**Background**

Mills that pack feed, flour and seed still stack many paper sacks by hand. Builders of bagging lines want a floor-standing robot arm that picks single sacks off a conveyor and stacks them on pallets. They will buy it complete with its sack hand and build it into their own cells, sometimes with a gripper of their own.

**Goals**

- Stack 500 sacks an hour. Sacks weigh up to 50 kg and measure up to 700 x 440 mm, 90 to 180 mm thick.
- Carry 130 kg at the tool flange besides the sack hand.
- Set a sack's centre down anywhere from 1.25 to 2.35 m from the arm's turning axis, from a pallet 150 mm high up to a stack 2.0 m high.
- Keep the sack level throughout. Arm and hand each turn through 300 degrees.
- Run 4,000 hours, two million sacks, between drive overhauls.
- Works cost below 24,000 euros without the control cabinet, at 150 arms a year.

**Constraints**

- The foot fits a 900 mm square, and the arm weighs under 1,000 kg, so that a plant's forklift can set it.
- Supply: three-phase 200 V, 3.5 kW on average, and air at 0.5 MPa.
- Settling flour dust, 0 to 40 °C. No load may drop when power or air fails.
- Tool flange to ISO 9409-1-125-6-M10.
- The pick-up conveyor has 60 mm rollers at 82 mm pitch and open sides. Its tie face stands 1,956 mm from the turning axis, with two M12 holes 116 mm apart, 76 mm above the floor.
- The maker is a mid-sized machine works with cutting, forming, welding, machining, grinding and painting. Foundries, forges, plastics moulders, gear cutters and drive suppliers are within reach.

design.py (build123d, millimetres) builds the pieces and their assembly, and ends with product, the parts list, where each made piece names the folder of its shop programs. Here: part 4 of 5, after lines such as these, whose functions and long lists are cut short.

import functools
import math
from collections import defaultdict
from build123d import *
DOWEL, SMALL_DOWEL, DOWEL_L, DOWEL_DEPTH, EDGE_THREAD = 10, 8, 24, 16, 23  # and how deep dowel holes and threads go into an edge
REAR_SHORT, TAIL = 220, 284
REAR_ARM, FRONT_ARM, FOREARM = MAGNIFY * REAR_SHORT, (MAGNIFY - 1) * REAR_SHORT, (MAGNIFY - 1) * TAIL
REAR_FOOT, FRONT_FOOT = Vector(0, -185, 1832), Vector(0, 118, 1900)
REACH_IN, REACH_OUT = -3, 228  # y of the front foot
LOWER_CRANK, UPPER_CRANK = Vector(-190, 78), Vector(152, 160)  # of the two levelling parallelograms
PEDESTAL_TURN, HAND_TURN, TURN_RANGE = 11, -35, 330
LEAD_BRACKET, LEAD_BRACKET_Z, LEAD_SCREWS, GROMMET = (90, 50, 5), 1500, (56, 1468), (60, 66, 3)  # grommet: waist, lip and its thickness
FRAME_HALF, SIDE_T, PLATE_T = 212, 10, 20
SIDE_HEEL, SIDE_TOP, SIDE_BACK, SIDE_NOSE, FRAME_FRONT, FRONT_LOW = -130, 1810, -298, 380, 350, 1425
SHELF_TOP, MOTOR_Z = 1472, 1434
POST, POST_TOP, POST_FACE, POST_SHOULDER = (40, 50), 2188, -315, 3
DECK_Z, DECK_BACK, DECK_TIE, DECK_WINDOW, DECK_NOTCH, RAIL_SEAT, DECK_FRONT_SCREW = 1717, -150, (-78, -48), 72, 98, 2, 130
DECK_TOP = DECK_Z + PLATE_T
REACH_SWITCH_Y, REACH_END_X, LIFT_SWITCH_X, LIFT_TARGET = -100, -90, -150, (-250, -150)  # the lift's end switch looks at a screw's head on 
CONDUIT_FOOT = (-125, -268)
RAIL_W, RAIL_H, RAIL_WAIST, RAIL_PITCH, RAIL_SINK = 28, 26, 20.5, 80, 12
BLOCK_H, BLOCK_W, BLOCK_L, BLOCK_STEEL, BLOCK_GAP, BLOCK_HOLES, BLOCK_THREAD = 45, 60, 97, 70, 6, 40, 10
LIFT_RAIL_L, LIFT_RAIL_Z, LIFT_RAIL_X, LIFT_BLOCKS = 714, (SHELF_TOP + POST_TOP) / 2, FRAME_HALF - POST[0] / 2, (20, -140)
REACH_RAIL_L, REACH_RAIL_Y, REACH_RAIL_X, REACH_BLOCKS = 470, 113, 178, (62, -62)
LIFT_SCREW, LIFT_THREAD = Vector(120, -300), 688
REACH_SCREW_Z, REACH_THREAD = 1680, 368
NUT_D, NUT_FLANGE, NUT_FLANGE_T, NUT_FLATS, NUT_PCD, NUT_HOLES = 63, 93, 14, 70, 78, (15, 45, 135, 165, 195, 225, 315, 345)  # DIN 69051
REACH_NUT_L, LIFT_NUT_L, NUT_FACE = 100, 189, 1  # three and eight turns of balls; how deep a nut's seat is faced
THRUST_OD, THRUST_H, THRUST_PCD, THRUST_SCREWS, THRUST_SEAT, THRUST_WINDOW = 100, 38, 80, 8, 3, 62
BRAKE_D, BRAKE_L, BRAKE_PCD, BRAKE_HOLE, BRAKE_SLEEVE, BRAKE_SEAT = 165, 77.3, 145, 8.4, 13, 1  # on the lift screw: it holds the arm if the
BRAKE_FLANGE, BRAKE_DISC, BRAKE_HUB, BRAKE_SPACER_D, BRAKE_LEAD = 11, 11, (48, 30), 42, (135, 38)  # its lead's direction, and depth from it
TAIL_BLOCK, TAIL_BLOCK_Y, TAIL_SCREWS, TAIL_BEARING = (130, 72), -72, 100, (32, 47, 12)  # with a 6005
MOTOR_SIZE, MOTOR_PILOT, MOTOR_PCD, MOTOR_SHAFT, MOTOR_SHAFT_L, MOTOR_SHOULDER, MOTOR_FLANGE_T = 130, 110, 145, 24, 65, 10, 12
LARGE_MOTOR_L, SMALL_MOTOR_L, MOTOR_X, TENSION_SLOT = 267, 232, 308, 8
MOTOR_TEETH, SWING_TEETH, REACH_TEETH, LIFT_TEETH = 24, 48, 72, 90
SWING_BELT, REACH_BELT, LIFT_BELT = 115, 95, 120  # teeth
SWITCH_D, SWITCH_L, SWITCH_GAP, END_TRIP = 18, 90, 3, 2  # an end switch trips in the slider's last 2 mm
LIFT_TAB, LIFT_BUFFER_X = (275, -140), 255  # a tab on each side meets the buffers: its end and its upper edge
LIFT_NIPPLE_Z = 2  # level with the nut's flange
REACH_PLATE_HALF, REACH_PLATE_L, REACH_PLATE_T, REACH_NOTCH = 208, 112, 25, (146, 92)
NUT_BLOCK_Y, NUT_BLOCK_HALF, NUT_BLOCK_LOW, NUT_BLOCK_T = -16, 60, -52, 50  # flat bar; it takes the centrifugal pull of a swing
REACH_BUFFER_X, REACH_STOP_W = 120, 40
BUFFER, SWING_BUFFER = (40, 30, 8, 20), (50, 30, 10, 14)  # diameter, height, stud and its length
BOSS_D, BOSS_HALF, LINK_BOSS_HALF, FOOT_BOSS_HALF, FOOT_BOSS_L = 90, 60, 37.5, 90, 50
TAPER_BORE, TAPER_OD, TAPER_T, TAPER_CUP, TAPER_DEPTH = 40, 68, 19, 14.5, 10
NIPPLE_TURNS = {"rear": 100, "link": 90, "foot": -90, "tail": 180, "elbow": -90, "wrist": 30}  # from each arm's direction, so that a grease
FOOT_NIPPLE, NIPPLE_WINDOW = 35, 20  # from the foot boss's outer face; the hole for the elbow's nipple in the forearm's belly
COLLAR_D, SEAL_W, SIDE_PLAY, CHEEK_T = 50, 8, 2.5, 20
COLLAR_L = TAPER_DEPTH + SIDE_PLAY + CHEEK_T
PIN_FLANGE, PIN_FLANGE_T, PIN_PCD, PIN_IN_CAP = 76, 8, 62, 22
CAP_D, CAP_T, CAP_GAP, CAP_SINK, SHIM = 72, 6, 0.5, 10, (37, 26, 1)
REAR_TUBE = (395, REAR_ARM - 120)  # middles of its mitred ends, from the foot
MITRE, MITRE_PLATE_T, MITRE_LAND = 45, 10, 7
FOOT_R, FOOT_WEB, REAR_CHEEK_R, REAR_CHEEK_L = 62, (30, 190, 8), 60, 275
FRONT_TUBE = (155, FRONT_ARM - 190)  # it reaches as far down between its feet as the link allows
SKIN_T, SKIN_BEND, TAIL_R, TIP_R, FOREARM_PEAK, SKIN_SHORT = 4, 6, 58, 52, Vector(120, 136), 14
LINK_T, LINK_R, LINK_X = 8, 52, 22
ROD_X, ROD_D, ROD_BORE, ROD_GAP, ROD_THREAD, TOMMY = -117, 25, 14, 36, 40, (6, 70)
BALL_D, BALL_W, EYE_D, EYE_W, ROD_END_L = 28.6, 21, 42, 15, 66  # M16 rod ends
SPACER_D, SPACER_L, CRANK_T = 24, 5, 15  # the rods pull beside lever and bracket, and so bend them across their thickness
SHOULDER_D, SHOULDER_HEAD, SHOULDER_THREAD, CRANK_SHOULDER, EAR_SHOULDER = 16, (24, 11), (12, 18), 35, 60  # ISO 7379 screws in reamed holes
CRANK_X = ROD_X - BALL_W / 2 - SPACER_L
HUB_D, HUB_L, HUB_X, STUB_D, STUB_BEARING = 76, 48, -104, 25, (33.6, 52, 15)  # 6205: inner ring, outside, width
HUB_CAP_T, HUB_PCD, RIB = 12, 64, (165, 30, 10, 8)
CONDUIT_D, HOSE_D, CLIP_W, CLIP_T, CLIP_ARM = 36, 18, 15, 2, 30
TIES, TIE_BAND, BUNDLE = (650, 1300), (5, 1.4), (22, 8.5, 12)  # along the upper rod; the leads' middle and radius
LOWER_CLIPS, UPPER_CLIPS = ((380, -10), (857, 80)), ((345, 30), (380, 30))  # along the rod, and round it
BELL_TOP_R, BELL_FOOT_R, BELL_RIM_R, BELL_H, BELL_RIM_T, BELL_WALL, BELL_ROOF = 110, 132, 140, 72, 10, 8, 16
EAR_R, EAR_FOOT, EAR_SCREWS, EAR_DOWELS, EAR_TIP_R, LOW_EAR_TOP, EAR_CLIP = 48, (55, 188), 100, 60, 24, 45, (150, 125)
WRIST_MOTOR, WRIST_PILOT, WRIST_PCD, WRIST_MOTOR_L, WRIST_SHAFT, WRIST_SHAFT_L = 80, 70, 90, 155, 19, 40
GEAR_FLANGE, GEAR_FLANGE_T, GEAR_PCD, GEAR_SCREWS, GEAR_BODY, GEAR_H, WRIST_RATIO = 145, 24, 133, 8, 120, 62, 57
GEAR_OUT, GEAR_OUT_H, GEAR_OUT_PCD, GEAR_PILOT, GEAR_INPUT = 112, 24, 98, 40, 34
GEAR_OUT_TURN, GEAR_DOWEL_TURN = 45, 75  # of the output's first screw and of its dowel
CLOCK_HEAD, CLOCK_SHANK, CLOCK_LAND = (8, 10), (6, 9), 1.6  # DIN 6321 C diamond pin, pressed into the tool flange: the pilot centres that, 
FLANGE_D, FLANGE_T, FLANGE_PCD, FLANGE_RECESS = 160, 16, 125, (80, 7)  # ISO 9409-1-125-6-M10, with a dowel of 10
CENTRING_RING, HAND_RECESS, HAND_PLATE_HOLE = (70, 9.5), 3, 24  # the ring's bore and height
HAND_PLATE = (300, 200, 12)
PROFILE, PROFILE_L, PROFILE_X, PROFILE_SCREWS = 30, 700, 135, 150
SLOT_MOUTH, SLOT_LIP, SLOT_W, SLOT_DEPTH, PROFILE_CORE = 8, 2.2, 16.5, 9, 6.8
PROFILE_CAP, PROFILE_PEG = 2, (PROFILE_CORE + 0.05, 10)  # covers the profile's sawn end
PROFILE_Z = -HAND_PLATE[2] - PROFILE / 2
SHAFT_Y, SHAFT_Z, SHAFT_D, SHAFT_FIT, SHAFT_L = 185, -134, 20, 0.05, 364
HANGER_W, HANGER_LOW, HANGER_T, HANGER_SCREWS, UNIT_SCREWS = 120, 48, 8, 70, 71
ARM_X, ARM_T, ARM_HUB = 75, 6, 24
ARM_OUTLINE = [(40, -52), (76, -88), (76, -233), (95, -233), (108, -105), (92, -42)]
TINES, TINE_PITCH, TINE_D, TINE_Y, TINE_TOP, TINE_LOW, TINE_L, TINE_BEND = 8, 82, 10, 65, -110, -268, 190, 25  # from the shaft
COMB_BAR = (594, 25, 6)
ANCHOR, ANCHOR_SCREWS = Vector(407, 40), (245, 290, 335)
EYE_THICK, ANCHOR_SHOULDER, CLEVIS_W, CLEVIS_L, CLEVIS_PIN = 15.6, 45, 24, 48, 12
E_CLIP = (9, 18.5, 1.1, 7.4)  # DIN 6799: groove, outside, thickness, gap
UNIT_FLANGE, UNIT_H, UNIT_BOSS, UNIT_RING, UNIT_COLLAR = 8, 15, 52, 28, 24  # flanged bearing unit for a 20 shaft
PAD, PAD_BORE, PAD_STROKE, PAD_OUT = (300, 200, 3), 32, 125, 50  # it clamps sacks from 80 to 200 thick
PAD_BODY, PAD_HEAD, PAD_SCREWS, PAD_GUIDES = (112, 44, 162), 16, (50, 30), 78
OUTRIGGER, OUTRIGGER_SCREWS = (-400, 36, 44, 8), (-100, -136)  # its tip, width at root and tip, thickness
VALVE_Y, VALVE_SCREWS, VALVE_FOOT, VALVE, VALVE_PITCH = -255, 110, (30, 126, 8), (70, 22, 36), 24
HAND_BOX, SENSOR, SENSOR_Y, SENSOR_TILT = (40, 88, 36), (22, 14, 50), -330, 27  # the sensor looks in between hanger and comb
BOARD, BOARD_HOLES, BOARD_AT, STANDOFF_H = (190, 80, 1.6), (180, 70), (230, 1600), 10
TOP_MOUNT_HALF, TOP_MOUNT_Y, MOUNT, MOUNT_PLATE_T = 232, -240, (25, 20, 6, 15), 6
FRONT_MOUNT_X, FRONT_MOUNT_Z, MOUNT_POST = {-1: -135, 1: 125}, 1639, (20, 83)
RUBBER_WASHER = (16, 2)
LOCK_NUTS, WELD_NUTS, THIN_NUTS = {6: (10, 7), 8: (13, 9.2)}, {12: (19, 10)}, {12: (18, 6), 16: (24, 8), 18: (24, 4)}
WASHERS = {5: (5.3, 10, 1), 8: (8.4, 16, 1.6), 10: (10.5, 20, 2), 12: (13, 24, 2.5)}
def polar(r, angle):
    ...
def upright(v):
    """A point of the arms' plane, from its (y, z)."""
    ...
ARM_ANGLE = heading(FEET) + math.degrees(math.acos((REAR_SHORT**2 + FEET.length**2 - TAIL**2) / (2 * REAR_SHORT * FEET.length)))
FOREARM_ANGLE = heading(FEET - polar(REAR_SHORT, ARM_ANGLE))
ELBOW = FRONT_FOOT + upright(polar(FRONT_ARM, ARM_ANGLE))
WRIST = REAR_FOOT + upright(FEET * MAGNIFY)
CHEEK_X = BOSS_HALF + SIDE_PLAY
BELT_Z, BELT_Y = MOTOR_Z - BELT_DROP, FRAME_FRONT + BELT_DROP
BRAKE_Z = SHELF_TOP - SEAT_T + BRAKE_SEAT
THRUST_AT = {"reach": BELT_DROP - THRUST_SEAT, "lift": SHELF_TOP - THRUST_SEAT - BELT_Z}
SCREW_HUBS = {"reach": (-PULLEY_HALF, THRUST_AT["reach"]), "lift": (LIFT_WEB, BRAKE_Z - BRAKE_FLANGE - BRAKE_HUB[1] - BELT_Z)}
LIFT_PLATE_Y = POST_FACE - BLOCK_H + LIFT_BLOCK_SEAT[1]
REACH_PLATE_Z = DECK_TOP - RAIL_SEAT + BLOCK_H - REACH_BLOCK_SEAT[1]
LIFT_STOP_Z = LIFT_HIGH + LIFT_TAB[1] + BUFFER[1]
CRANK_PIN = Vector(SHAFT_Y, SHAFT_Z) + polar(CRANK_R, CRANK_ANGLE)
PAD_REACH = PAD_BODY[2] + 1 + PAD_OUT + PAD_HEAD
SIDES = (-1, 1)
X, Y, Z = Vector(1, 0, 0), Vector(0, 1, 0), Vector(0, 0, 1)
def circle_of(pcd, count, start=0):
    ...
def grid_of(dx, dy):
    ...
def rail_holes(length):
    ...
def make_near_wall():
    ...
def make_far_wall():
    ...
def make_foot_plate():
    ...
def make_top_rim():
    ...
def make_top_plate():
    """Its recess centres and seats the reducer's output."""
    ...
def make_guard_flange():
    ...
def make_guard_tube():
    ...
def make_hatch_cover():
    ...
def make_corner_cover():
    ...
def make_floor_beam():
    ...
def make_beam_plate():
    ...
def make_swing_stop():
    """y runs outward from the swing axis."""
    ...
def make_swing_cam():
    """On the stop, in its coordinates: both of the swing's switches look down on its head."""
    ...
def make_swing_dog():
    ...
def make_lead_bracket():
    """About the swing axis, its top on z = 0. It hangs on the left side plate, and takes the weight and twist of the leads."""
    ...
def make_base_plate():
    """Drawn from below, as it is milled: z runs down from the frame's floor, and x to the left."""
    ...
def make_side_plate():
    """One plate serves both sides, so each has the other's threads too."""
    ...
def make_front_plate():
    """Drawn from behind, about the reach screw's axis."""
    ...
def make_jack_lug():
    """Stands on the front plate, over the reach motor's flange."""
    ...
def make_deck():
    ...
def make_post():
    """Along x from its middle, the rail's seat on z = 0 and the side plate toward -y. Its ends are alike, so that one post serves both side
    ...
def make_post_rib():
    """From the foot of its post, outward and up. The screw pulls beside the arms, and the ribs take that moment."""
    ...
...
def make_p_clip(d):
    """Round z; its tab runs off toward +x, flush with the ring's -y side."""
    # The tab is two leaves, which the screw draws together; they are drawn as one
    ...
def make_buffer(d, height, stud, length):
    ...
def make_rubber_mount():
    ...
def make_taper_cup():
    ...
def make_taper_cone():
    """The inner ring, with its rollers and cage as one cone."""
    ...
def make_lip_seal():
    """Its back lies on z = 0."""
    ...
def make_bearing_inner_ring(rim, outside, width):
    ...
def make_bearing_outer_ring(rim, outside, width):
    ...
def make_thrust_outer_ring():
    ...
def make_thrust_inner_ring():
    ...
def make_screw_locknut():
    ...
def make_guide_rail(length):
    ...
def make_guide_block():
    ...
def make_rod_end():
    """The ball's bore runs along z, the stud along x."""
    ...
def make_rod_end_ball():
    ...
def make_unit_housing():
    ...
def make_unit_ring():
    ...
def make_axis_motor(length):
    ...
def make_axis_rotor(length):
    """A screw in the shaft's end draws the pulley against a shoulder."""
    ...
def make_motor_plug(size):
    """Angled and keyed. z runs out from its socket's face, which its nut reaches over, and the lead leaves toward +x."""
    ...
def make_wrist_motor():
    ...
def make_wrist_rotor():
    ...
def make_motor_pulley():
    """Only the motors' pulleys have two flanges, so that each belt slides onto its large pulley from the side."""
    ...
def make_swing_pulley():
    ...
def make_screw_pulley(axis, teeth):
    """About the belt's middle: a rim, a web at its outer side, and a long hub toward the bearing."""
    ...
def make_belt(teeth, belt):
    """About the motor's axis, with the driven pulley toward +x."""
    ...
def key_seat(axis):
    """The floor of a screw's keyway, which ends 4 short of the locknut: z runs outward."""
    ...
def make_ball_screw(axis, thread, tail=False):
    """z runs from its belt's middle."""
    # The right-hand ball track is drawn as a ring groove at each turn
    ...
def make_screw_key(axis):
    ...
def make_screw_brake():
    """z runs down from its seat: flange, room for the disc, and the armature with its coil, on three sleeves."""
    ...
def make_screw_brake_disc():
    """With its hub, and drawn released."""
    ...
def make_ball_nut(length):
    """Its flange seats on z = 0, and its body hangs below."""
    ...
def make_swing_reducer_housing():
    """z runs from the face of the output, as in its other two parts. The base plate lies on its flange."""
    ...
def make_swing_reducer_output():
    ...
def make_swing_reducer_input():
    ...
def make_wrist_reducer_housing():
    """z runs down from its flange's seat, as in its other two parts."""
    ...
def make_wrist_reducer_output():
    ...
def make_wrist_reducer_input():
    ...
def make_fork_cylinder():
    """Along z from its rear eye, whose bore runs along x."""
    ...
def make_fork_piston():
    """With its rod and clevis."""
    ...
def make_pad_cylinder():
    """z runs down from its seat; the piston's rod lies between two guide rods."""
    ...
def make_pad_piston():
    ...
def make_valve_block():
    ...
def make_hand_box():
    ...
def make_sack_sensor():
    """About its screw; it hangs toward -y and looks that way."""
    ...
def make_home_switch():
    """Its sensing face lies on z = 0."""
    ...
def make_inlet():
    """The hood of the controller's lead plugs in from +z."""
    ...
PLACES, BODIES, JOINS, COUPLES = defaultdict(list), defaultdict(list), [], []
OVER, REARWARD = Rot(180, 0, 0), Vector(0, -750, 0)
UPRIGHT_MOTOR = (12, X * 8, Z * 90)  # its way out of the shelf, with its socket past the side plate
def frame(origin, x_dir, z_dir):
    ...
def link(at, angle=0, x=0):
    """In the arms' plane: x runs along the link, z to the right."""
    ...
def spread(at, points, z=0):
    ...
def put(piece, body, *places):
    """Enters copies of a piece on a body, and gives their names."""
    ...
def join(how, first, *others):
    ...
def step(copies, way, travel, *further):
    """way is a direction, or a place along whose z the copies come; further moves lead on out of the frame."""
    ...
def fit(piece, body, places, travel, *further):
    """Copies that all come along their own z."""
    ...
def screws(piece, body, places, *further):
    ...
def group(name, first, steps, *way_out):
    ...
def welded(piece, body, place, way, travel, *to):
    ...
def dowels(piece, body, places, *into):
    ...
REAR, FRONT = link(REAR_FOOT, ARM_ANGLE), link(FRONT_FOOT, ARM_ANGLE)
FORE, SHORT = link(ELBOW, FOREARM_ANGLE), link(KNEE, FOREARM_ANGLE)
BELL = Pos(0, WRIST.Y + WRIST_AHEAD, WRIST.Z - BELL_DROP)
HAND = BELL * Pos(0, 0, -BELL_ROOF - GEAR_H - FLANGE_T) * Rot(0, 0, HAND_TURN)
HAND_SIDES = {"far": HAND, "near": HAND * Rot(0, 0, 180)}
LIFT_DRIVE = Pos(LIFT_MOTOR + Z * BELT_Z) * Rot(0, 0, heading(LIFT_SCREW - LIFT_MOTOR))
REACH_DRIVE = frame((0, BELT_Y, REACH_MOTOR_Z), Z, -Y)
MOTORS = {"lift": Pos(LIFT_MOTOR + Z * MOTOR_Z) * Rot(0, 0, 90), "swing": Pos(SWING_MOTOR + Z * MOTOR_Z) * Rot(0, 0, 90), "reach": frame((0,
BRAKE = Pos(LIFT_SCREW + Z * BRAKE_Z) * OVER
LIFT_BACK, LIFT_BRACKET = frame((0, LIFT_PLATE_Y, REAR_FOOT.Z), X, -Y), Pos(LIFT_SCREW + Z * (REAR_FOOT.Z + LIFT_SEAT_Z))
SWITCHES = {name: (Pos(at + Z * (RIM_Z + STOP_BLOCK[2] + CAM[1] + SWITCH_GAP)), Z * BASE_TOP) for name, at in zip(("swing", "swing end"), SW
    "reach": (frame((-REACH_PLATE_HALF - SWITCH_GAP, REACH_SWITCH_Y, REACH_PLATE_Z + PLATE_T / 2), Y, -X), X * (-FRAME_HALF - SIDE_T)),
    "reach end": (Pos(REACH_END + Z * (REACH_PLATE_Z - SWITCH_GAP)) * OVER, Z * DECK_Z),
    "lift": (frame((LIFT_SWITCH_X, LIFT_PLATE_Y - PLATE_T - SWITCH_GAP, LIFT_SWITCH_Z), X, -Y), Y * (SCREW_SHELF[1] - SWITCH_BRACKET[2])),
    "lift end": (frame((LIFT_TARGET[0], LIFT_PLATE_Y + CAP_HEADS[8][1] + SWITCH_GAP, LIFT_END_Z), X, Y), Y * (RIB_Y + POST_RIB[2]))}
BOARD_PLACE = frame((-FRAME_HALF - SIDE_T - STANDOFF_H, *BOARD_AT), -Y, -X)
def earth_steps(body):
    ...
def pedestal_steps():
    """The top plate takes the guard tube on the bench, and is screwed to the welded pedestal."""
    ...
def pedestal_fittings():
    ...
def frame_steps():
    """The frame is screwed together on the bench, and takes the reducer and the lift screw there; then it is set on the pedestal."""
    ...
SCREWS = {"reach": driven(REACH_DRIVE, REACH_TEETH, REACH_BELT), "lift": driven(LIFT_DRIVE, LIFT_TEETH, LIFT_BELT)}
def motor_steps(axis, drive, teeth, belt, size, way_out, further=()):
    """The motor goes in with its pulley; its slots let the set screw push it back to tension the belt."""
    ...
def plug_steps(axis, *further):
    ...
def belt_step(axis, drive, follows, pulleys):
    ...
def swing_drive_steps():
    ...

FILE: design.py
def guide_steps(axis, rails, length, slider, blocks, end):
    """The blocks run onto the rail's upper end (1) or its rear end (-1)."""
    steps = []
    for rail in rails:
        steps += [fit(f"{axis.capitalize()} rail", "turret", [rail], 20), screws("Cap screw M8x30", "turret", [rail * Pos(x, 0, RAIL_H - RAIL_SINK) for x in rail_holes(length)])]
        for x in sorted(blocks, key=lambda x: end * x):
            block = put(f"{axis.capitalize()} block", f"{axis} slider", rail * Pos(slider + x, 0, 0))
            steps.append(step(block, Plane(rail).x_dir * end, (length + BLOCK_L + 1) / 2 - end * (slider + x), Plane(rail).z_dir * 500))
    return steps


def thrust_steps(axis):
    seat = Pos(SCREWS[axis].position) * Rot(MOTORS[axis].orientation) * Pos(0, 0, THRUST_AT[axis])
    return [step(put("Thrust outer ring", "turret", seat) + put("Thrust inner ring", f"{axis} screw", seat), seat, 20),
            screws("Cap screw M8x55", "turret", spread(seat, circle_of(THRUST_PCD, THRUST_SCREWS, 180 / THRUST_SCREWS), THRUST_H))]


def nut_steps(axis, nut, length, travel):
    """The screw comes with its nut, through the nut's seat."""
    name, slider = axis.capitalize(), f"{axis} slider"
    return [step(put(f"{name} screw", f"{axis} screw", SCREWS[axis]) + put(f"{name} nut", slider, nut), nut, travel),
            screws(f"Cap screw M8x{length}", slider, spread(nut, [polar(NUT_PCD / 2, a) for a in NUT_HOLES], NUT_FLANGE_T))]


def screw_end_steps(axis, *brake):
    """Key, pulley and locknut; the locknut stands clear of the pulley, where a hook spanner reaches it."""
    at, name, body = SCREWS[axis], axis.capitalize(), f"{axis} screw"
    return [fit(f"{name} key", body, [at * Location(key_seat(axis))], 10), *brake, step(put(f"{name} pulley", body, at), at * OVER, 100),
            fit("Screw locknut", body, [at * Pos(0, 0, SCREW_HUBS[axis][0]) * OVER], 30)]


def lift_screw_steps():
    hub = SCREWS["lift"] * Pos(0, 0, BRAKE_Z - BELT_Z)
    steps = thrust_steps("lift") + group("lift screw", put("Lift nut seat", "lift slider", LIFT_BRACKET), nut_steps("lift", LIFT_BRACKET * Rot(0, 0, 90), 30, 520), Z, 880)
    brake = [step(put("Screw brake", "turret", BRAKE) + put("Screw brake disc", "lift screw", hub * OVER), -Z, 130),
             screws("Cap screw M8x90", "turret", [Pos(p) * BRAKE * Pos(0, 0, BRAKE_L) for p in brake_screws()])]
    return steps + [step(put("Brake spacer", "lift screw", hub * Pos(0, 0, -BRAKE_FLANGE)), -Z, 150)] + screw_end_steps("lift", *brake)


def reach_steps():
    rails = [frame((s * REACH_RAIL_X, REACH_RAIL_Y, DECK_TOP - RAIL_SEAT), Y, Z) for s in SIDES]
    level, bed = REACH_PLATE_Z + PLATE_T / 2, Pos(0, FRONT_FOOT.Y, REACH_PLATE_Z)
    block = frame((0, FRONT_FOOT.Y + NUT_BLOCK_Y, REACH_SCREW_Z), X, -Y)
    pulley, steps = motor_steps("reach", REACH_DRIVE, REACH_TEETH, REACH_BELT, "Small", [84], (Z * 55, REARWARD))
    steps += thrust_steps("reach") + guide_steps("reach", rails, REACH_RAIL_L, FRONT_FOOT.Y - REACH_RAIL_Y, REACH_BLOCKS, -1)
    steps += [fit("Buffer", "turret", [frame((s * REACH_BUFFER_X, y, level), X, Y * way) for s in SIDES], 25) for y, way in ((REACH_IN - REACH_NOTCH[1] - BUFFER[1], 1), (FRAME_FRONT, -1))]
    plate = put("Reach plate", "reach slider", bed)
    lug = FOOT_BOSS_HALF + SIDE_PLAY
    parts = [welded("Reach lug", "reach slider", frame(FRONT_FOOT + X * s * lug, Y * s, X * s), Z, 20, plate)[1] for s in SIDES]
    parts += [welded("Level lever", "reach slider", link(FRONT_FOOT, 0, CRANK_X - CRANK_T), Z, 20, plate)[1], welded("Reach nut block", "reach slider", block, -Z, 20, plate)[1]]
    holes = block_screws(REACH_RAIL_X, REACH_BLOCKS)
    steps += group("reach slider", plate, parts, Z, 200) + [fit("Washer M8", "reach slider", spread(bed, holes, REACH_PLATE_T), 10),
                                                            screws("Cap screw M8x35", "reach slider", spread(bed, holes, REACH_PLATE_T + WASHERS[8][2]))]
    steps += nut_steps("reach", block * Pos(0, 0, -NUT_FACE), 35, 850) + screw_end_steps("reach") + [belt_step("reach", REACH_DRIVE, "reach screw", pulley + ["Reach pulley-1"])]
    tail, end = frame((0, TAIL_BLOCK_Y, REACH_SCREW_Z), X, -Y), frame((0, BELT_Y - THRUST_AT["reach"] - THRUST_H - REACH_THREAD, REACH_SCREW_Z), X, -Y)
    return steps + [step(put("Tail bearing outer ring", "turret", end) + put("Tail bearing inner ring", "reach screw", end), end, 25), fit("Circlip", "reach screw", [end * Pos(0, 0, 12.05)], 10),
                    fit("Tail block", "turret", [tail], 40), screws("Cap screw M8x35", "turret", [Pos(s * TAIL_SCREWS / 2, TAIL_BLOCK_Y + PLATE_T / 2, DECK_TOP) for s in SIDES])]


def seal_step(face, boss, body):
    """Its lip looks outward, so that it keeps dust out and lets old grease escape."""
    seal = put("Lip seal", body, face * Pos(0, 0, -SEAL_W) * OVER)
    join("press", boss, seal)
    return step(seal, face, 15)


def bearing_steps(face, boss, body, pin_body):
    """A taper roller bearing and a lip seal, from one face of a boss."""
    seat = face * Pos(0, 0, -TAPER_DEPTH - TAPER_T)
    cup, cone = put("Taper cup", body, seat), put("Taper cone", pin_body, seat)
    join("press", boss, cup)
    return [step(cup + cone, face, 35), seal_step(face, boss, body)]


def nipple_step(at, body, z=0):
    return fit("Grease nipple", body, [at * frame((BOSS_D / 2, 0, z), Y, X)], 25)


def boss_steps(at, half, boss, body, pin_body):
    return [s for side in (at, at * OVER) for s in bearing_steps(side * Pos(0, 0, half), boss, body, pin_body)] + [nipple_step(at, body)]


def pin_steps(piece, at, half, body, *further):
    """The pin comes along z through the fork, and the cap from the other side."""
    seat, other = (side * Pos(0, 0, half + SIDE_PLAY + CHEEK_T) for side in (at, at * OVER))
    return [fit(piece, body, [seat], pin_length(half) + 12, *further), screws("Cap screw M6x20", body, spread(seat, circle_of(PIN_PCD, 4, 45), PIN_FLANGE_T)),
            fit("Shim", body, [other * Pos(0, 0, PIN_IN_CAP - COLLAR_L)], 15), fit("Pivot cap", body, [other], COLLAR_L + 5),
            fit("Thread-locked cap screw M10x25", body, [other * Pos(0, 0, CAP_GAP + CAP_T - CAP_SINK)], 45, *further)]


def rear_arm_steps():
    """The rear arm is welded and pinned to the lift slider on the bench; both then go onto the posts' blocks."""
    tube, (start, end), inner = put("Rear tube", "rear arm", REAR), REAR_TUBE, LINK_BOSS_HALF + SIDE_PLAY
    low, high = REAR * frame((start, 0, 0), polar(1, 90 + MITRE), polar(1, 180 + MITRE)), REAR * frame((end, 0, 0), polar(1, 90 - MITRE), polar(1, -MITRE))
    plate, first = welded("Mitre plate", "rear arm", low, low, 20, tube)
    steps, feet = [first, welded("Mitre lid", "rear arm", high, high, 20, tube)[1]], []
    for side, z in ((REAR, inner), (REAR * OVER, -inner - CHEEK_T)):
        foot, placed = welded("Rear foot", "rear arm", REAR * Pos(0, 0, z), side, 30, plate)
        feet, steps = feet + [foot], steps + [placed, welded("Rear cheek", "rear arm", side * Pos(REAR_ARM, 0, CHEEK_X), side, 20, tube)[1]]
    turned = REAR * Rot(0, 0, NIPPLE_TURNS["rear"])
    boss, placed = welded("Rear boss", "rear arm", turned, X, 130, *feet)
    web = REAR * frame((0, FOOT_R - FOOT_WEB[2], 0), X, Y)
    steps += [placed, welded("Foot web", "rear arm", web, web, 20, *feet)[1]] + boss_steps(turned, BOSS_HALF, boss, "rear arm", "lift slider")
    slider, (holes, pins) = put("Lift plate", "lift slider", LIFT_BACK), seat_fixings()
    parts = [welded("Lift lug", "lift slider", link(REAR_FOOT, 0, x), Y, 20, slider)[1] for x in (-CHEEK_X - CHEEK_T, CHEEK_X)]
    parts += [screws("Thread-locked cap screw M8x16", "lift slider", [LIFT_BACK * Pos(LIFT_TARGET) * OVER]), fit("Grease nipple", "lift slider", [LIFT_BACK * Pos(LIFT_SCREW.X, LIFT_NIPPLE_Z, PLATE_T)], 10)]
    parts += group("rear arm", tube, steps, Y, 150) + pin_steps("Arm pin", link(REAR_FOOT), BOSS_HALF, "lift slider")
    rails = [frame((s * LIFT_RAIL_X, POST_FACE, LIFT_RAIL_Z), Z, -Y) for s in SIDES]
    pulley, motor = motor_steps("lift", LIFT_DRIVE, LIFT_TEETH, LIFT_BELT, "Large", UPRIGHT_MOTOR)
    buffers = [Pos(s * LIFT_BUFFER_X, LIFT_PLATE_Y - PLATE_T / 2, 0) for s in SIDES]
    return (guide_steps("lift", rails, LIFT_RAIL_L, REAR_FOOT.Z - LIFT_RAIL_Z, LIFT_BLOCKS, 1) + motor + [belt_step("lift", LIFT_DRIVE, "lift screw", pulley + ["Lift pulley-1"])]
            + [plug_steps("swing", X * -160, Z * -35, REARWARD), plug_steps("reach", Z * 110, REARWARD), plug_steps("lift")]
            + [fit("Buffer", "turret", [side * at for side in buffers], 25) for at in (Pos(0, 0, SHELF_TOP), Pos(0, 0, LIFT_STOP_Z) * OVER)]
            + group("lift slider", slider, parts, -Y, 6, Z * 130, Y * -500) + [
                screws("Cap screw M8x25", "lift slider", spread(LIFT_BACK, block_screws(LIFT_RAIL_X, LIFT_BLOCKS), PLATE_T)),
                fit("Washer M10", "lift slider", spread(LIFT_BACK, holes, PLATE_T), 10), screws("Cap screw M10x35", "lift slider", spread(LIFT_BACK, holes, PLATE_T + WASHERS[10][2])),
                dowels("Dowel", "lift slider", spread(LIFT_BACK, pins, NUT_FACE - DOWEL_L / 2), slider, ["Lift nut seat-1"])])


def front_arm_steps():
    """The link goes between the front arm's feet on the bench; both are pinned to the reach slider, and the link to the rear arm."""
    knee, foot = (SHORT * Pos(x, 0, 0) * Rot(0, 0, NIPPLE_TURNS["link"]) for x in (0, TAIL))
    first = put("Link plate", "link", SHORT * Pos(0, 0, LINK_X))
    bosses = [welded("Link boss", "link", at, X, 80, first) for at in (knee, foot)]
    short = [placed for _, placed in bosses] + [welded("Link plate", "link", SHORT * OVER * Pos(0, 0, LINK_X), -X, 30, *[b for b, _ in bosses])[1]]
    short += boss_steps(knee, LINK_BOSS_HALF, bosses[0][0], "link", "rear arm") + boss_steps(foot, LINK_BOSS_HALF, bosses[1][0], "link", "reach slider")
    tube, steps, seals, inside = put("Front tube", "front arm", FRONT), [], [], []
    for x, way in zip(FRONT_TUBE, SIDES):
        lid = FRONT * frame((x, 0, 0), Y, X * way)
        steps.append(welded("Tube lid", "front arm", lid, lid, 20, tube)[1])
    for side, hand in ((FRONT, 1), (FRONT * OVER, -1)):
        face = side * Pos(0, 0, FOOT_BOSS_HALF) * Rot(0, 0, hand * NIPPLE_TURNS["foot"])
        plate, placed = welded("Front foot", "front arm", side * Pos(0, 0, CHEEK_X), side, 20, tube)
        boss, bossed = welded("Foot boss", "front arm", face, side, FOOT_BOSS_L + 5, plate)
        steps += [placed, bossed, welded("Front cheek", "front arm", side * Pos(FRONT_ARM, 0, CHEEK_X), side, 20, tube)[1]]
        seals += [seal_step(face * Pos(0, 0, -FOOT_BOSS_L) * OVER, boss, "front arm"), nipple_step(face, "front arm", -FOOT_NIPPLE)]
        inside += [fit("Foot spacer", "reach slider", [side * Pos(0, 0, LINK_BOSS_HALF - TAPER_DEPTH)], 70)] + bearing_steps(face, boss, "front arm", "reach slider")
    steps += seals + group("link", first, short, -Plane(SHORT).x_dir, 130) + inside
    return (group("front arm", tube, steps, upright(polar(1, ARM_ANGLE - 45)), 200) + pin_steps("Foot pin", link(FRONT_FOOT), FOOT_BOSS_HALF, "reach slider")
            + pin_steps("Link pin", REAR * Pos(REAR_SHORT, 0, 0), LINK_BOSS_HALF, "rear arm", Z * 400))


def forearm_steps():
    side, (start, end) = put("Forearm side", "forearm", FORE * Pos(0, 0, -BOSS_HALF)), forearm_edges()[0]
    along = (end - start).normalized()
    belly, first = welded("Forearm belly", "forearm", FORE * frame(start, along, Z.cross(along)), X, 20, side)
    back, second = welded("Forearm back", "forearm", FORE, X, 20, side)
    other, third = welded("Forearm side", "forearm", FORE * Pos(0, 0, BOSS_HALF - SKIN_T), X, 20, belly, back)
    steps, bearings = [first, second, third], []
    for x, pivot, pin_body in ((-TAIL, "tail", "rear arm"), (0, "elbow", "front arm"), (FOREARM, "wrist", "wrist")):
        at = FORE * Pos(x, 0, 0) * Rot(0, 0, NIPPLE_TURNS[pivot])
        boss, placed = welded("Arm boss", "forearm", at, X, 130, side, other)
        steps, bearings = steps + [placed], bearings + boss_steps(at, BOSS_HALF, boss, "forearm", pin_body)
    return (group("forearm", side, steps + bearings, Plane(REAR).x_dir, 200) + pin_steps("Arm pin", REAR * Pos(REAR_ARM, 0, 0), BOSS_HALF, "rear arm")
            + pin_steps("Elbow pin", FRONT * OVER * Pos(FRONT_ARM, 0, 0), BOSS_HALF, "front arm"))


def wrist_steps():
    bell, gear = put("Wrist bell", "wrist", BELL), BELL * Pos(0, 0, -BELL_ROOF) * OVER
    flange, steps = HAND * OVER * Pos(0, 0, -FLANGE_T), []
    for s, name, x in ((-1, "High ear", -CHEEK_X - CHEEK_T), (1, "Low ear", CHEEK_X)):
        ear = put(name, "wrist", link(WRIST, 0, x))
        steps += [step(ear, Z, 20), dowels("Small dowel", "wrist", spread(BELL * OVER, [p for p in ear_dowels() if p.X * s > 0], -DOWEL_L / 2), bell, ear)]
    plate = put("Tool flange", "hand", flange)  # it takes its pin under the press, on the bench; the pin's head then slides into the reducer
    pin = fit("Diamond pin", "hand", [flange * Rot(0, 0, GEAR_DOWEL_TURN) * Pos(GEAR_OUT_PCD / 2, 0, 0) * OVER], CLOCK_SHANK[1] + 5)
    join("press", plate, pin["put"])
    reducer = put("Wrist reducer housing", "wrist", gear) + put("Wrist reducer output", "hand", flange * Pos(0, 0, -GEAR_H)) + put("Wrist reducer input", "wrist rotor", gear)
    steps += [screws("Cap screw M10x35", "wrist", spread(gear, ear_screws())), step(reducer, gear, 70),
              screws("Cap screw M6x35", "wrist", spread(gear, circle_of(GEAR_PCD, GEAR_SCREWS, 180 / GEAR_SCREWS), GEAR_FLANGE_T)),
              step(put("Wrist motor", "wrist", BELL) + put("Wrist rotor", "wrist rotor", BELL), Z, 50),
              screws("Cap screw M6x20", "wrist", spread(BELL, circle_of(WRIST_PCD, 4, 45), MOTOR_FLANGE_T * WRIST_MOTOR / MOTOR_SIZE)), plug_steps("wrist"),
              *group("tool flange", plate, [pin], flange, 20),
              screws("Cap screw M8x20", "hand", spread(flange, circle_of(GEAR_OUT_PCD, 6, GEAR_OUT_TURN), FLANGE_T - 9))]
    return group("wrist", bell, steps, Y, 130) + pin_steps("Arm pin", link(WRIST), BOSS_HALF, "wrist")


ROD_PINS = {"lower rod": (FRONT_FOOT + upright(LOWER_CRANK), ELBOW + upright(LOWER_CRANK)), "upper rod": (ELBOW + upright(UPPER_CRANK), WRIST + upright(UPPER_CRANK))}
RODS = {"lower rod": link(ROD_PINS["lower rod"][0], ARM_ANGLE, ROD_X), "upper rod": link(ROD_PINS["upper rod"][0], FOREARM_ANGLE, ROD_X)}
CLIPS = [(body, RODS[body] * frame((along, 0, 0), Y, X) * Rot(0, 0, -turn)) for body, places in (("lower rod", LOWER_CLIPS), ("upper rod", UPPER_CLIPS)) for along, turn in places]
CLIP_EYE = frame((CLIP_ARM, CLIP_T - ROD_D / 2, 0), X, Y)
CLIP_MATE = Pos(2 * CLIP_ARM, -(ROD_D + CONDUIT_D) / 2 - 2 * CLIP_T, 0) * Rot(0, 0, 180)  # the conduit's clip, back to back with the rod's
HOSE_CLIP = frame(WRIST + (HOSE_D / 2 + CLIP_T - CHEEK_X, EAR_CLIP[0] - CLIP_ARM, EAR_CLIP[1]), Y, -Z)


def rod_steps(body, centres, anchors):
    """A tube with the conduit's clips on it, and a rod end and a lock nut at each end, bolted to its two cranks."""
    start = RODS[body]
    tube, ends, bolts = put(body.capitalize(), body, start * frame((ROD_GAP, 0, 0), Y, X)), [], []
    for at in (at for on, at in CLIPS if on == body):
        clip = put("Rod clip", body, at)
        join("clamp", tube, clip)
        ends.append(step(clip, at, centres))
    kinds = (("Thin nut M16", "Rod end"), ("Left-hand nut", "Left-hand rod end"))
    for at, pin, anchor, (nut, eye) in zip((start, start * Pos(centres, 0, 0) * Rot(0, 0, 180)), ROD_PINS[body], anchors, kinds):
        out, outside = at * frame((ROD_GAP, 0, 0), Y, -X), lambda x: frame(pin + X * x, Y, -X)
        ends += [fit(nut, body, [out], 10), step(put(eye, body, at) + put(f"{eye} ball", anchor, at), out, 45)]
        if anchor == "wrist":
            inside = outside(-CHEEK_X) * OVER
            bolts += [step(put("Wrist spacer", anchor, outside(-CHEEK_X - CHEEK_T)), out, 40), fit("Ear screw", anchor, [outside(ROD_X - BALL_W / 2 + EAR_SHOULDER)], EAR_SHOULDER + SHOULDER_THREAD[1] + 5)]
        else:
            inside = outside(ROD_X + BALL_W / 2) * OVER
            bolts += [step(put("Rod spacer", anchor, outside(ROD_X - BALL_W / 2)), out, 50),
                      fit("Crank screw", anchor, [outside(CRANK_X - CRANK_T + CRANK_SHOULDER)], CRANK_SHOULDER + SHOULDER_THREAD[1] + 0.3, Z * 300)]
        bolts += [fit("Washer M12", anchor, [inside], 15), fit("Thread-locked thin nut M12", anchor, [inside * Pos(0, 0, WASHERS[12][2])], 12)]
    return group(body, tube, ends, Plane(start).y_dir, 80) + bolts


def levelling_steps():
    hub_at, (length, width) = frame(ELBOW + X * HUB_X, Y, -X), (HUB_L, STUB_BEARING[2])
    plate = put("Elbow bracket", "bracket", link(ELBOW, 0, CRANK_X - CRANK_T))
    hub, placed = welded("Bracket hub", "bracket", hub_at, X, 50, plate)
    up = upright(UPPER_CRANK).normalized()
    rib = frame(ELBOW + X * CRANK_X - up.cross(X) * RIB[3] / 2, up, up.cross(X))
    steps = [placed, welded("Bracket rib", "bracket", rib, X, 40, plate, hub)[1]]
    for seat in (hub_at * Pos(0, 0, width) * OVER, hub_at * Pos(0, 0, length - width)):
        outer = put("Hub bearing outer ring", "bracket", seat)
        join("press", hub, outer)
        steps.append(step(outer + put("Hub bearing inner ring", "front arm", seat), seat, 20))
    end = hub_at * Pos(0, 0, length)
    steps = group("bracket", plate, steps, -X, 60) + [fit("Circlip", "front arm", [end * Pos(0, 0, 0.05)], 10), fit("Hub cap", "bracket", [end], 15),
                                                     screws("Cap screw M5x20", "bracket", spread(end, circle_of(HUB_PCD, 4), HUB_CAP_T)), fit("Grease nipple", "bracket", [end * Pos(0, 0, HUB_CAP_T)], 10)]
    steps += rod_steps("lower rod", FRONT_ARM, ("reach slider", "bracket")) + rod_steps("upper rod", FOREARM, ("bracket", "wrist"))
    for body, at in CLIPS:
        eye = at * CLIP_EYE
        steps += [step(put("Conduit clip", body, at * CLIP_MATE), eye * OVER, 20), screws("Cap screw M6x16", body, [eye]), fit("Lock nut M6", body, [eye * Pos(0, 0, -4 * CLIP_T) * OVER], 12)]
    ties = put("Cable tie", "upper rod", *[RODS["upper rod"] * frame((along, 0, 0), Y, X) for along in TIES])
    join("tie", ["Upper rod-1"], ties)
    return steps + [{"put": ties, "in_place": "tied"}, step(put("Hose clip", "wrist", HOSE_CLIP), X, 20),
                    screws("Cap screw M6x16", "wrist", [HOSE_CLIP * Pos(0, (ROD_D - HOSE_D) / 2, 0) * CLIP_EYE])]


def slot_steps(seats, way):
    """Slot nuts slide in from the rail's end; each seat lies on the rail's face, with x along the slot."""
    return step(put("Slot nut", "hand", *[at * Pos(0, 0, -SLOT_LIP) for at in seats]), way, PROFILE_L)


def fork_steps(name):
    """One comb on its shaft, hung under the rails, and its cylinder."""
    side, body = HAND_SIDES[name], f"{name} fork"
    axis = side * Pos(0, SHAFT_Y, SHAFT_Z)
    across = lambda x: axis * frame((x, 0, 0), Y, X)
    along, out = Plane(side).x_dir, Plane(side).y_dir
    shaft = put("Fork shaft", body, across(0))
    arms = [welded(piece, body, across(s * ARM_X - ARM_T / 2), along * s, SHAFT_L / 2, shaft) for piece, s in (("Fork lever", -1), ("Fork arm", 1))]
    width, face = COMB_BAR[1], TINE_Y + TINE_D / 2
    bars = [welded("Comb bar", body, axis * frame((0, face, z), X, Y), -out, 20, *[arm for arm, _ in arms]) for z in (TINE_TOP - width / 2, ARM_OUTLINE[2][1] + width / 2)]
    tines = put("Tine", body, *[axis * Pos((k - (TINES - 1) / 2) * TINE_PITCH, TINE_Y, TINE_TOP) for k in range(TINES)])
    for bar, _ in bars:
        join("weld", bar, tines)
    steps, nuts, after = [placed for _, placed in arms + bars] + [step(tines, -out, 20)], [], []
    for s in SIDES:
        hanger = axis * frame((s * (PROFILE_X + PROFILE / 2), 0, 0), Y * s, X * s)
        unit, row = hanger * Pos(0, 0, HANGER_T), [Vector(k * HANGER_SCREWS / 2, PROFILE_Z - SHAFT_Z) for k in SIDES]
        steps += [fit("Hanger", "hand", [hanger], 40), step(put("Unit housing", "hand", unit) + put("Unit ring", body, unit), unit, 30),
                  screws("Cap screw M8x16", "hand", [unit * Pos(k * UNIT_SCREWS / 2, 0, UNIT_FLANGE) for k in SIDES]),
                  screws("Thread-locked set screw M5x5", body, [unit * frame((0, -(SHAFT_D - SHAFT_FIT) / 2 - 5, UNIT_COLLAR - 4.5), X, -Y)])]
        nuts.append(slot_steps(spread(hanger, row), out))
        after.append(screws("Button screw M6x16", "hand", spread(hanger, row, HANGER_T)))
    anchor = side * frame((PROFILE / 2 - PROFILE_X, ANCHOR.X, ANCHOR.Y), Y, X)
    row = [Vector(y - ANCHOR.X, PROFILE_Z - ANCHOR.Y) for y in ANCHOR_SCREWS]
    nuts += [slot_steps(spread(anchor, row), out), fit("Anchor plate", "hand", [anchor], 20), screws("Button screw M6x16", "hand", spread(anchor, row, HANGER_T))]
    eye = side * frame((-ARM_X, ANCHOR.X, ANCHOR.Y), X, upright(CRANK_PIN - ANCHOR))
    pin = side * frame((CLEVIS_W / 2 - ARM_X, CRANK_PIN.X, CRANK_PIN.Y), Y, X)
    after += [step(put("Fork cylinder", f"{name} cylinder", eye) + put("Fork piston", f"{name} piston", eye), eye * OVER, 40), step(put("Anchor spacer", "hand", anchor * Pos(0, 0, HANGER_T)), Z, 40),
              fit("Shoulder screw", "hand", [anchor * Pos(0, 0, HANGER_T)], ANCHOR_SHOULDER + 22), fit("Thin nut M12", "hand", [anchor * OVER], 12), fit("Clevis pin", f"{name} piston", [pin], 30),
              step(put("E-clip", f"{name} piston", pin * Pos(0, 0, -CLEVIS_W - E_CLIP[2] - 0.12) * Rot(0, 0, 180)), -Z, 15)]
    return nuts + group(body, shaft, steps, -Z, 150) + after


VALVES, HAND_JUNCTION = (HAND * Pos(s * PROFILE_X, -s * VALVE_Y, -HAND_PLATE[2]) for s in SIDES)

SENSOR_SEAT = HAND * frame((-PROFILE_X - PROFILE / 2, SENSOR_Y, PROFILE_Z), -Y, -X)
SENSOR_PLACE = SENSOR_SEAT * Rot(0, 0, -SENSOR_TILT)
PAD_SEAT = HAND * Pos(0, 0, -HAND_PLATE[2]) * OVER
HOSE_END = HAND * Pos(OUTRIGGER[0], 0, OUTRIGGER[3]) * Rot(0, 0, -HAND_TURN)


def hand_steps():
    plate, t, steps = put("Hand plate", "hand", HAND), HAND_PLATE[2], []
    for s, piece, unit in zip(SIDES, ("Valve block", "Hand junction box"), (VALVES, HAND_JUNCTION)):
        seats = [HAND * frame((s * PROFILE_X, k * PROFILE_SCREWS / 2, -t), Y, Z) for k in SIDES]
        feet = [unit * frame((0, k * VALVE_SCREWS / 2, 0), Y, Z) for k in SIDES]
        steps += [step(put("Hand rail", "hand", HAND * frame((s * PROFILE_X, 0, PROFILE_Z), X, Y)), -Z, 20), slot_steps(seats + feet, Plane(HAND).y_dir),
                  screws("Cap screw M6x20", "hand", [at * Pos(0, 0, t) for at in seats]), fit(piece, "hand", [unit], 20), screws("Cap screw M6x16", "hand", [at * Pos(0, 0, VALVE_FOOT[2]) for at in feet])]
    pad = PAD_SEAT * Pos(0, 0, PAD_REACH)
    dowel = put("Dowel", "hand", HAND * Pos(FLANGE_PCD / 2, 0, -t))
    join("press", plate, dowel)
    steps += [step(dowel, Z, 20), step(put("Pad cylinder", "hand", PAD_SEAT) + put("Pad piston", "pad", PAD_SEAT), -Z, 20), screws("Cap screw M6x20", "hand", spread(HAND, grid_of(*PAD_SCREWS), -HAND_RECESS)),
              fit("Centring ring", "hand", [HAND * Pos(0, 0, -HAND_RECESS)], 15),
              fit("Outrigger", "hand", [HAND], 20), screws("Button screw M6x20", "hand", [HAND * Pos(x, 0, OUTRIGGER[3]) for x in OUTRIGGER_SCREWS]), fit("Hose gland", "hand", [HOSE_END], 15)]
    steps += fork_steps("far") + fork_steps("near")
    steps += [slot_steps([SENSOR_SEAT], -Plane(HAND).y_dir), fit("Sack sensor", "hand", [SENSOR_PLACE], 20), screws("Button screw M6x12", "hand", [SENSOR_PLACE * Pos(0, 0, 4)])]
    for rail in (1, 2):  # the caps go on once all slot nuts are in
        for end in (Pos(), OVER):
            steps.append(fit("Profile cap", "hand", [PLACES["Hand rail"][rail - 1] * end * Pos(0, 0, PROFILE_L / 2)], PROFILE_PEG[1] + 5))
            join("press", [f"Hand rail-{rail}"], steps[-1]["put"])
    return group("hand", plate, steps, -Z, 40) + [screws("Cap screw M10x25", "hand", spread(PAD_SEAT, circle_of(FLANGE_PCD, 6, 30))), {"put": put("Top pad", "pad", pad), "from": list(Plane(HAND).x_dir), "travel": 500},
                                                  screws("Thread-locked button screw M6x12", "pad", spread(pad, grid_of(*PAD_SCREWS), PAD[2]))]


def switch_steps(*names):
    steps = []
    for name in names:
        at, face = SWITCHES[name]
        seat, further = (face - at.position).dot(Plane(at).z_dir), (Z * 160, X * 110, REARWARD) if name.startswith("swing") else ()
        steps += [fit("End switch" if name.endswith("end") else "Home switch", "turret", [at], seat + 5, *further), fit("Switch nut", "turret", [at * Pos(0, 0, seat)], SWITCH_L - seat + 2)]
    return steps


def electric_steps():
    holes = grid_of(*BOARD_HOLES)
    return switch_steps("swing", "swing end", "reach", "reach end") + earth_steps("turret") + [
        fit("Conduit gland", "turret", [Pos(*CONDUIT_FOOT, SHELF_TOP)], 15), fit("Standoff", "turret", spread(BOARD_PLACE, holes, -STANDOFF_H), 10),
        fit("Junction board", "turret", [BOARD_PLACE], 10), screws("Cap screw M3x6", "turret", spread(BOARD_PLACE, holes, BOARD[2]))]


def lead_bracket_steps():
    at = Pos(0, 0, LEAD_BRACKET_Z)
    bracket, grommet = put("Lead bracket", "turret", at), put("Lead grommet", "turret", at)
    join("snap", bracket, grommet)
    heads = [frame((-FRAME_HALF - SIDE_T, s * LEAD_SCREWS[0] / 2, LEAD_SCREWS[1]), Y, -X) for s in SIDES]
    return group("lead bracket", bracket, [step(grommet, Z, 15)], X, 50, Z * 100, REARWARD) + [screws("Cap screw M5x16", "turret", heads)]


def shroud_steps():
    """Each half takes its trim on the bench, and comes from its side onto three rubber mounts; three straps close the seam."""
    steps, t = [], RUBBER_WASHER[1]
    for s, name in zip(SIDES, ("Left", "Right")):
        mounts, seam = ([Location(plane) for plane in planes] for planes in shroud_fixings(s).values())
        seats = (Pos(mounts[0].position.X, TOP_MOUNT_Y, POST_TOP + MOUNT_PLATE_T), frame((FRONT_MOUNT_X[s], FRAME_FRONT + PLATE_T + MOUNT_POST[1], FRONT_MOUNT_Z), X, Y), Location(rear_mount(s)))
        steps += [fit("Rubber mount", "turret", [at], 20) for at in seats]
        half, trim = put(f"{name} shroud", "turret", Pos()), put(f"{name} trim", "turret", Pos())
        join("clamp", half, trim)
        bench, after = [{"put": trim, "in_place": "opened"}], [screws("Button screw M5x8", "turret", [at]) for at in seam]  # the trim is pushed on along the rim
        if s < 0:
            bench, after = bench + [step(put("Seam strap", "turret", Location(at)), Location(at) * OVER, 20) for at in seam_planes()] + after, []
        steps += group(f"{name} shroud".lower(), half, bench, X * s, 520) + after
        for at in mounts:
            steps += [fit("Rubber washer", "turret", [at], 10), screws("Button screw M6x12", "turret", [at * Pos(0, 0, t)])]
    return steps


def assembly_order():
    # Each weldment is machined and painted before anything is screwed to it
    return (pedestal_steps() + frame_steps() + electric_steps() + swing_drive_steps() + reach_steps() + lead_bracket_steps() + switch_steps("lift", "lift end") + rear_arm_steps()
            + front_arm_steps() + forearm_steps() + wrist_steps() + levelling_steps() + hand_steps() + shroud_steps() + pedestal_fittings())


def copies(name, piece):
    return [at * piece for at in PLACES[name]]


ORDER = assembly_order()

if __name__ == "__main__":
    assembly = Compound(children=[
        *copies("Foot plate", make_foot_plate()),  # Foot plate
        *copies("Near wall", make_near_wall()),  # Near wall
        *copies("Far wall", make_far_wall()),  # Far wall
        *copies("Top rim", make_top_rim()),  # Top rim
        *copies("Top plate", make_top_plate()),  # Top plate
        *copies("Guard tube", make_guard_tube()),  # Guard tube
        *copies("Guard flange", make_guard_flange()),  # Guard flange
        *copies("Swing stop", make_swing_stop()),  # Swing stop
        *copies("Swing cam", make_swing_cam()),  # Swing cam
        *copies("Guard bush", make_guard_bush()),  # Guard bush
        *copies("Swing buffer", make_buffer(*SWING_BUFFER)),  # Swing buffer
        *copies("Base plate", make_base_plate()),  # Base plate
        *copies("Swing dog", make_swing_dog()),  # Swing dog
        *copies("Side plate", make_side_plate()),  # Side plate
        *copies("Front plate", make_front_plate()),  # Front plate
        *copies("Deck", make_deck()),  # Deck
        *copies("Screw shelf", make_screw_shelf()),  # Screw shelf
        *copies("Motor shelf", make_motor_shelf()),  # Motor shelf
        *copies("Switch bracket", make_switch_bracket()),  # Switch bracket
        *copies("Post", make_post()),  # Post
        *copies("Post rib", make_post_rib()),  # Post rib
        *copies("Lift stop", make_lift_stop()),  # Lift stop
        *copies("Left mount plate", make_left_mount_plate()),  # Left mount plate
        *copies("Reach stop", make_reach_stop()),  # Reach stop
        *copies("Mount post", make_mount_post()),  # Mount post
        *copies("Mount arm", make_mount_arm()),  # Mount arm
        *copies("Right mount plate", make_right_mount_plate()),  # Right mount plate
        *copies("Swing reducer housing", make_swing_reducer_housing()),  # Swing reducer housing
        *copies("Swing reducer output", make_swing_reducer_output()),  # Swing reducer output
        *copies("Swing reducer input", make_swing_reducer_input()),  # Swing reducer input
        *copies("Home switch", make_home_switch()),  # Home switch
        *copies("End switch", make_home_switch()),  # End switch
        *copies("Switch nut", make_nut(SWITCH_D, THIN_NUTS)),  # Switch nut
        *copies("Earth lug", make_earth_lug()),  # Earth lug
        *copies("Conduit gland", make_gland(32)),  # Conduit gland
        *copies("Standoff", make_standoff()),  # Standoff
        *copies("Junction board", make_junction_board()),  # Junction board
        *copies("Swing pulley", make_swing_pulley()),  # Swing pulley
        *copies("Small motor", make_axis_motor(SMALL_MOTOR_L)),  # Small motor
        *copies("Small rotor", make_axis_rotor(SMALL_MOTOR_L)),  # Small rotor
        *copies("Motor pulley", make_motor_pulley()),  # Motor pulley
        *copies("End washer", make_end_washer()),  # End washer
        *copies("Motor plug", make_motor_plug(MOTOR_SIZE)),  # Motor plug
        *copies("Jack lug", make_jack_lug()),  # Jack lug
        *copies("Swing belt", make_belt(SWING_TEETH, SWING_BELT)),  # Swing belt
        *copies("Thrust outer ring", make_thrust_outer_ring()),  # Thrust outer ring
        *copies("Thrust inner ring", make_thrust_inner_ring()),  # Thrust inner ring
        *copies("Reach screw", make_ball_screw("reach", REACH_THREAD, tail=True)),  # Reach screw
        *copies("Reach nut", make_ball_nut(REACH_NUT_L)),  # Reach nut
        *copies("Screw locknut", make_screw_locknut()),  # Screw locknut
        *copies("Reach key", make_screw_key("reach")),  # Reach key
        *copies("Reach pulley", make_screw_pulley("reach", REACH_TEETH)),  # Reach pulley
        *copies("Reach belt", make_belt(REACH_TEETH, REACH_BELT)),  # Reach belt
        *copies("Reach rail", make_guide_rail(REACH_RAIL_L)),  # Reach rail
        *copies("Reach block", make_guide_block()),  # Reach block
        *copies("Buffer", make_buffer(*BUFFER)),  # Buffer
        *copies("Reach plate", make_reach_plate()),  # Reach plate
        *copies("Reach lug", make_reach_lug()),  # Reach lug
        *copies("Level lever", make_level_lever()),  # Level lever
        *copies("Reach nut block", make_reach_nut_block()),  # Reach nut block
        *copies("Tail bearing outer ring", make_bearing_outer_ring(*TAIL_BEARING)),  # Tail bearing outer ring
        *copies("Tail bearing inner ring", make_bearing_inner_ring(*TAIL_BEARING)),  # Tail bearing inner ring
        *copies("Circlip", make_circlip()),  # Circlip
        *copies("Tail block", make_tail_block()),  # Tail block
        *copies("Lead bracket", make_lead_bracket()),  # Lead bracket
        *copies("Lead grommet", make_lead_grommet()),  # Lead grommet
        *copies("Rear tube", make_rear_tube()),  # Rear tube
        *copies("Mitre plate", make_mitre_plate()),  # Mitre plate
        *copies("Mitre lid", make_mitre_lid()),  # Mitre lid
        *copies("Rear foot", make_rear_foot()),  # Rear foot
        *copies("Rear cheek", make_rear_cheek()),  # Rear cheek
        *copies("Rear boss", make_arm_boss()),  # Rear boss
        *copies("Foot web", make_foot_web()),  # Foot web
        *copies("Taper cup", make_taper_cup()),  # Taper cup
        *copies("Taper cone", make_taper_cone()),  # Taper cone
        *copies("Lip seal", make_lip_seal()),  # Lip seal
        *copies("Lift plate", make_lift_plate()),  # Lift plate
        *copies("Lift lug", make_lift_lug()),  # Lift lug
        *copies("Lift nut seat", make_lift_nut_seat()),  # Lift nut seat
        *copies("Arm pin", make_arm_pin()),  # Arm pin
        *copies("Shim", make_shim()),  # Shim
        *copies("Pivot cap", make_pivot_cap()),  # Pivot cap
        *copies("Large motor", make_axis_motor(LARGE_MOTOR_L)),  # Large motor
        *copies("Large rotor", make_axis_rotor(LARGE_MOTOR_L)),  # Large rotor
        *copies("Lift screw", make_ball_screw("lift", LIFT_THREAD)),  # Lift screw
        *copies("Lift nut", make_ball_nut(LIFT_NUT_L)),  # Lift nut
        *copies("Brake spacer", make_brake_spacer()),  # Brake spacer
        *copies("Lift key", make_screw_key("lift")),  # Lift key
        *copies("Screw brake", make_screw_brake()),  # Screw brake
        *copies("Screw brake disc", make_screw_brake_disc()),  # Screw brake disc
        *copies("Lift pulley", make_screw_pulley("lift", LIFT_TEETH)),  # Lift pulley
        *copies("Lift belt", make_belt(LIFT_TEETH, LIFT_BELT)),  # Lift belt
        *copies("Lift rail", make_guide_rail(LIFT_RAIL_L)),  # Lift rail
        *copies("Lift block", make_guide_block()),  # Lift block
        *copies("Link plate", make_link_plate()),  # Link plate
        *copies("Link boss", make_link_boss()),  # Link boss
        *copies("Front tube", make_front_tube()),  # Front tube
        *copies("Tube lid", make_tube_lid()),  # Tube lid
        *copies("Front foot", make_front_foot()),  # Front foot
        *copies("Foot boss", make_foot_boss()),  # Foot boss
        *copies("Front cheek", make_front_cheek()),  # Front cheek
        *copies("Foot spacer", make_foot_spacer()),  # Foot spacer
        *copies("Foot pin", make_foot_pin()),  # Foot pin
        *copies("Link pin", make_link_pin()),  # Link pin
        *copies("Forearm side", make_forearm_side()),  # Forearm side
        *copies("Forearm belly", make_forearm_belly()),  # Forearm belly
        *copies("Forearm back", make_forearm_back()),  # Forearm back
        *copies("Arm boss", make_arm_boss()),  # Arm boss
        *copies("Elbow pin", make_elbow_pin()),  # Elbow pin
        *copies("Wrist bell", make_wrist_bell()),  # Wrist bell
        *copies("High ear", make_high_ear()),  # High ear
        *copies("Low ear", make_low_ear()),  # Low ear
        *copies("Wrist reducer housing", make_wrist_reducer_housing()),  # Wrist reducer housing
        *copies("Wrist reducer output", make_wrist_reducer_output()),  # Wrist reducer output
        *copies("Wrist reducer input", make_wrist_reducer_input()),  # Wrist reducer input
        *copies("Wrist motor", make_wrist_motor()),  # Wrist motor
        *copies("Wrist rotor", make_wrist_rotor()),  # Wrist rotor
        *copies("Wrist plug", make_motor_plug(WRIST_MOTOR)),  # Wrist plug
        *copies("Small dowel", make_dowel(SMALL_DOWEL)),  # Small dowel
        *copies("Tool flange", make_tool_flange()),  # Tool flange
        *copies("Diamond pin", make_diamond_pin()),  # Diamond pin
        *copies("Elbow bracket", make_elbow_bracket()),  # Elbow bracket
        *copies("Bracket hub", make_bracket_hub()),  # Bracket hub
        *copies("Bracket rib", make_bracket_rib()),  # Bracket rib
        *copies("Hub bearing outer ring", make_bearing_outer_ring(*STUB_BEARING)),  # Hub bearing outer ring
        *copies("Hub bearing inner ring", make_bearing_inner_ring(*STUB_BEARING)),  # Hub bearing inner ring
        *copies("Hub cap", make_hub_cap()),  # Hub cap
        *copies("Grease nipple", make_grease_nipple()),  # Grease nipple
        *copies("Lower rod", make_lower_rod()),  # Lower rod
        *copies("Rod clip", make_p_clip(ROD_D)),  # Rod clip
        *copies("Rod end", make_rod_end()),  # Rod end
        *copies("Rod end ball", make_rod_end_ball()),  # Rod end ball
        *copies("Left-hand rod end", make_rod_end()),  # Left-hand rod end
        *copies("Left-hand rod end ball", make_rod_end_ball()),  # Left-hand rod end ball
        *copies("Left-hand nut", make_nut(16, THIN_NUTS)),  # Left-hand nut
        *copies("Crank screw", make_shoulder_screw(CRANK_SHOULDER)),  # Crank screw
        *copies("Ear screw", make_shoulder_screw(EAR_SHOULDER)),  # Ear screw
        *copies("Rod spacer", make_rod_spacer()),  # Rod spacer
        *copies("Upper rod", make_upper_rod()),  # Upper rod
        *copies("Wrist spacer", make_wrist_spacer()),  # Wrist spacer
        *copies("Conduit clip", make_p_clip(CONDUIT_D)),  # Conduit clip
        *copies("Cable tie", make_cable_tie()),  # Cable tie
        *copies("Hose clip", make_p_clip(HOSE_D)),  # Hose clip
        *copies("Hand plate", make_hand_plate()),  # Hand plate
        *copies("Centring ring", make_centring_ring()),  # Centring ring
        *copies("Hand rail", make_hand_rail()),  # Hand rail
        *copies("Slot nut", make_slot_nut()),  # Slot nut
        *copies("Profile cap", make_profile_cap()),  # Profile cap
        *copies("Valve block", make_valve_block()),  # Valve block
        *copies("Hand junction box", make_hand_box()),  # Hand junction box
        *copies("Dowel", make_dowel(DOWEL)),  # Dowel
        *copies("Pad cylinder", make_pad_cylinder()),  # Pad cylinder
        *copies("Pad piston", make_pad_piston()),  # Pad piston
        *copies("Outrigger", make_outrigger()),  # Outrigger
        *copies("Hose gland", make_gland(25)),  # Hose gland
        *copies("Fork shaft", make_fork_shaft()),  # Fork shaft
        *copies("Fork lever", make_fork_lever()),  # Fork lever
        *copies("Fork arm", make_fork_arm()),  # Fork arm
        *copies("Comb bar", make_comb_bar()),  # Comb bar
        *copies("Tine", make_tine()),  # Tine
        *copies("Hanger", make_hanger()),  # Hanger
        *copies("Unit housing", make_unit_housing()),  # Unit housing
        *copies("Unit ring", make_unit_ring()),  # Unit ring
        *copies("Anchor plate", make_anchor_plate()),  # Anchor plate
        *copies("Fork cylinder", make_fork_cylinder()),  # Fork cylinder
        *copies("Fork piston", make_fork_piston()),  # Fork piston
        *copies("Anchor spacer", make_anchor_spacer()),  # Anchor spacer
        *copies("Shoulder screw", make_shoulder_screw(ANCHOR_SHOULDER)),  # Shoulder screw
        *copies("Clevis pin", make_clevis_pin()),  # Clevis pin
        *copies("E-clip", make_e_clip()),  # E-clip
        *copies("Sack sensor", make_sack_sensor()),  # Sack sensor
        *copies("Top pad", make_top_pad()),  # Top pad
        *copies("Rubber mount", make_rubber_mount()),  # Rubber mount
        *copies("Left shroud", make_left_shroud()),  # Left shroud
        *copies("Left trim", edge_trim(-1)),  # Left trim
        *copies("Seam strap", make_seam_strap()),  # Seam strap
        *copies("Rubber washer", make_rubber_washer()),  # Rubber washer
        *copies("Right shroud", make_right_shroud()),  # Right shroud
        *copies("Right trim", edge_trim(1)),  # Right trim
        *copies("Hatch cover", make_hatch_cover()),  # Hatch cover
        *copies("Corner cover", make_corner_cover()),  # Corner cover
        *copies("Inlet", make_inlet()),  # Inlet
        *copies("Beam plate", make_beam_plate()),  # Beam plate
        *copies("Floor beam", make_floor_beam()),  # Floor beam
        *copies("Button screw M5x8", make_button_screw(5, 8)),  # Button screw M5x8
        *copies("Button screw M6x12", make_button_screw(6, 12)),  # Button screw M6x12
        *copies("Button screw M6x16", make_button_screw(6, 16)),  # Button screw M6x16
        *copies("Button screw M6x20", make_button_screw(6, 20)),  # Button screw M6x20
        *copies("Cap screw M3x6", make_cap_screw(3, 6)),  # Cap screw M3x6
        *copies("Cap screw M4x10", make_cap_screw(4, 10)),  # Cap screw M4x10
        *copies("Cap screw M5x16", make_cap_screw(5, 16)),  # Cap screw M5x16
        *copies("Cap screw M5x20", make_cap_screw(5, 20)),  # Cap screw M5x20
        *copies("Cap screw M6x16", make_cap_screw(6, 16)),  # Cap screw M6x16
        *copies("Cap screw M6x20", make_cap_screw(6, 20)),  # Cap screw M6x20
        *copies("Cap screw M6x30", make_cap_screw(6, 30)),  # Cap screw M6x30
        *copies("Cap screw M6x35", make_cap_screw(6, 35)),  # Cap screw M6x35
        *copies("Cap screw M8x16", make_cap_screw(8, 16)),  # Cap screw M8x16
        *copies("Cap screw M8x20", make_cap_screw(8, 20)),  # Cap screw M8x20
        *copies("Cap screw M8x25", make_cap_screw(8, 25)),  # Cap screw M8x25
        *copies("Cap screw M8x30", make_cap_screw(8, 30)),  # Cap screw M8x30
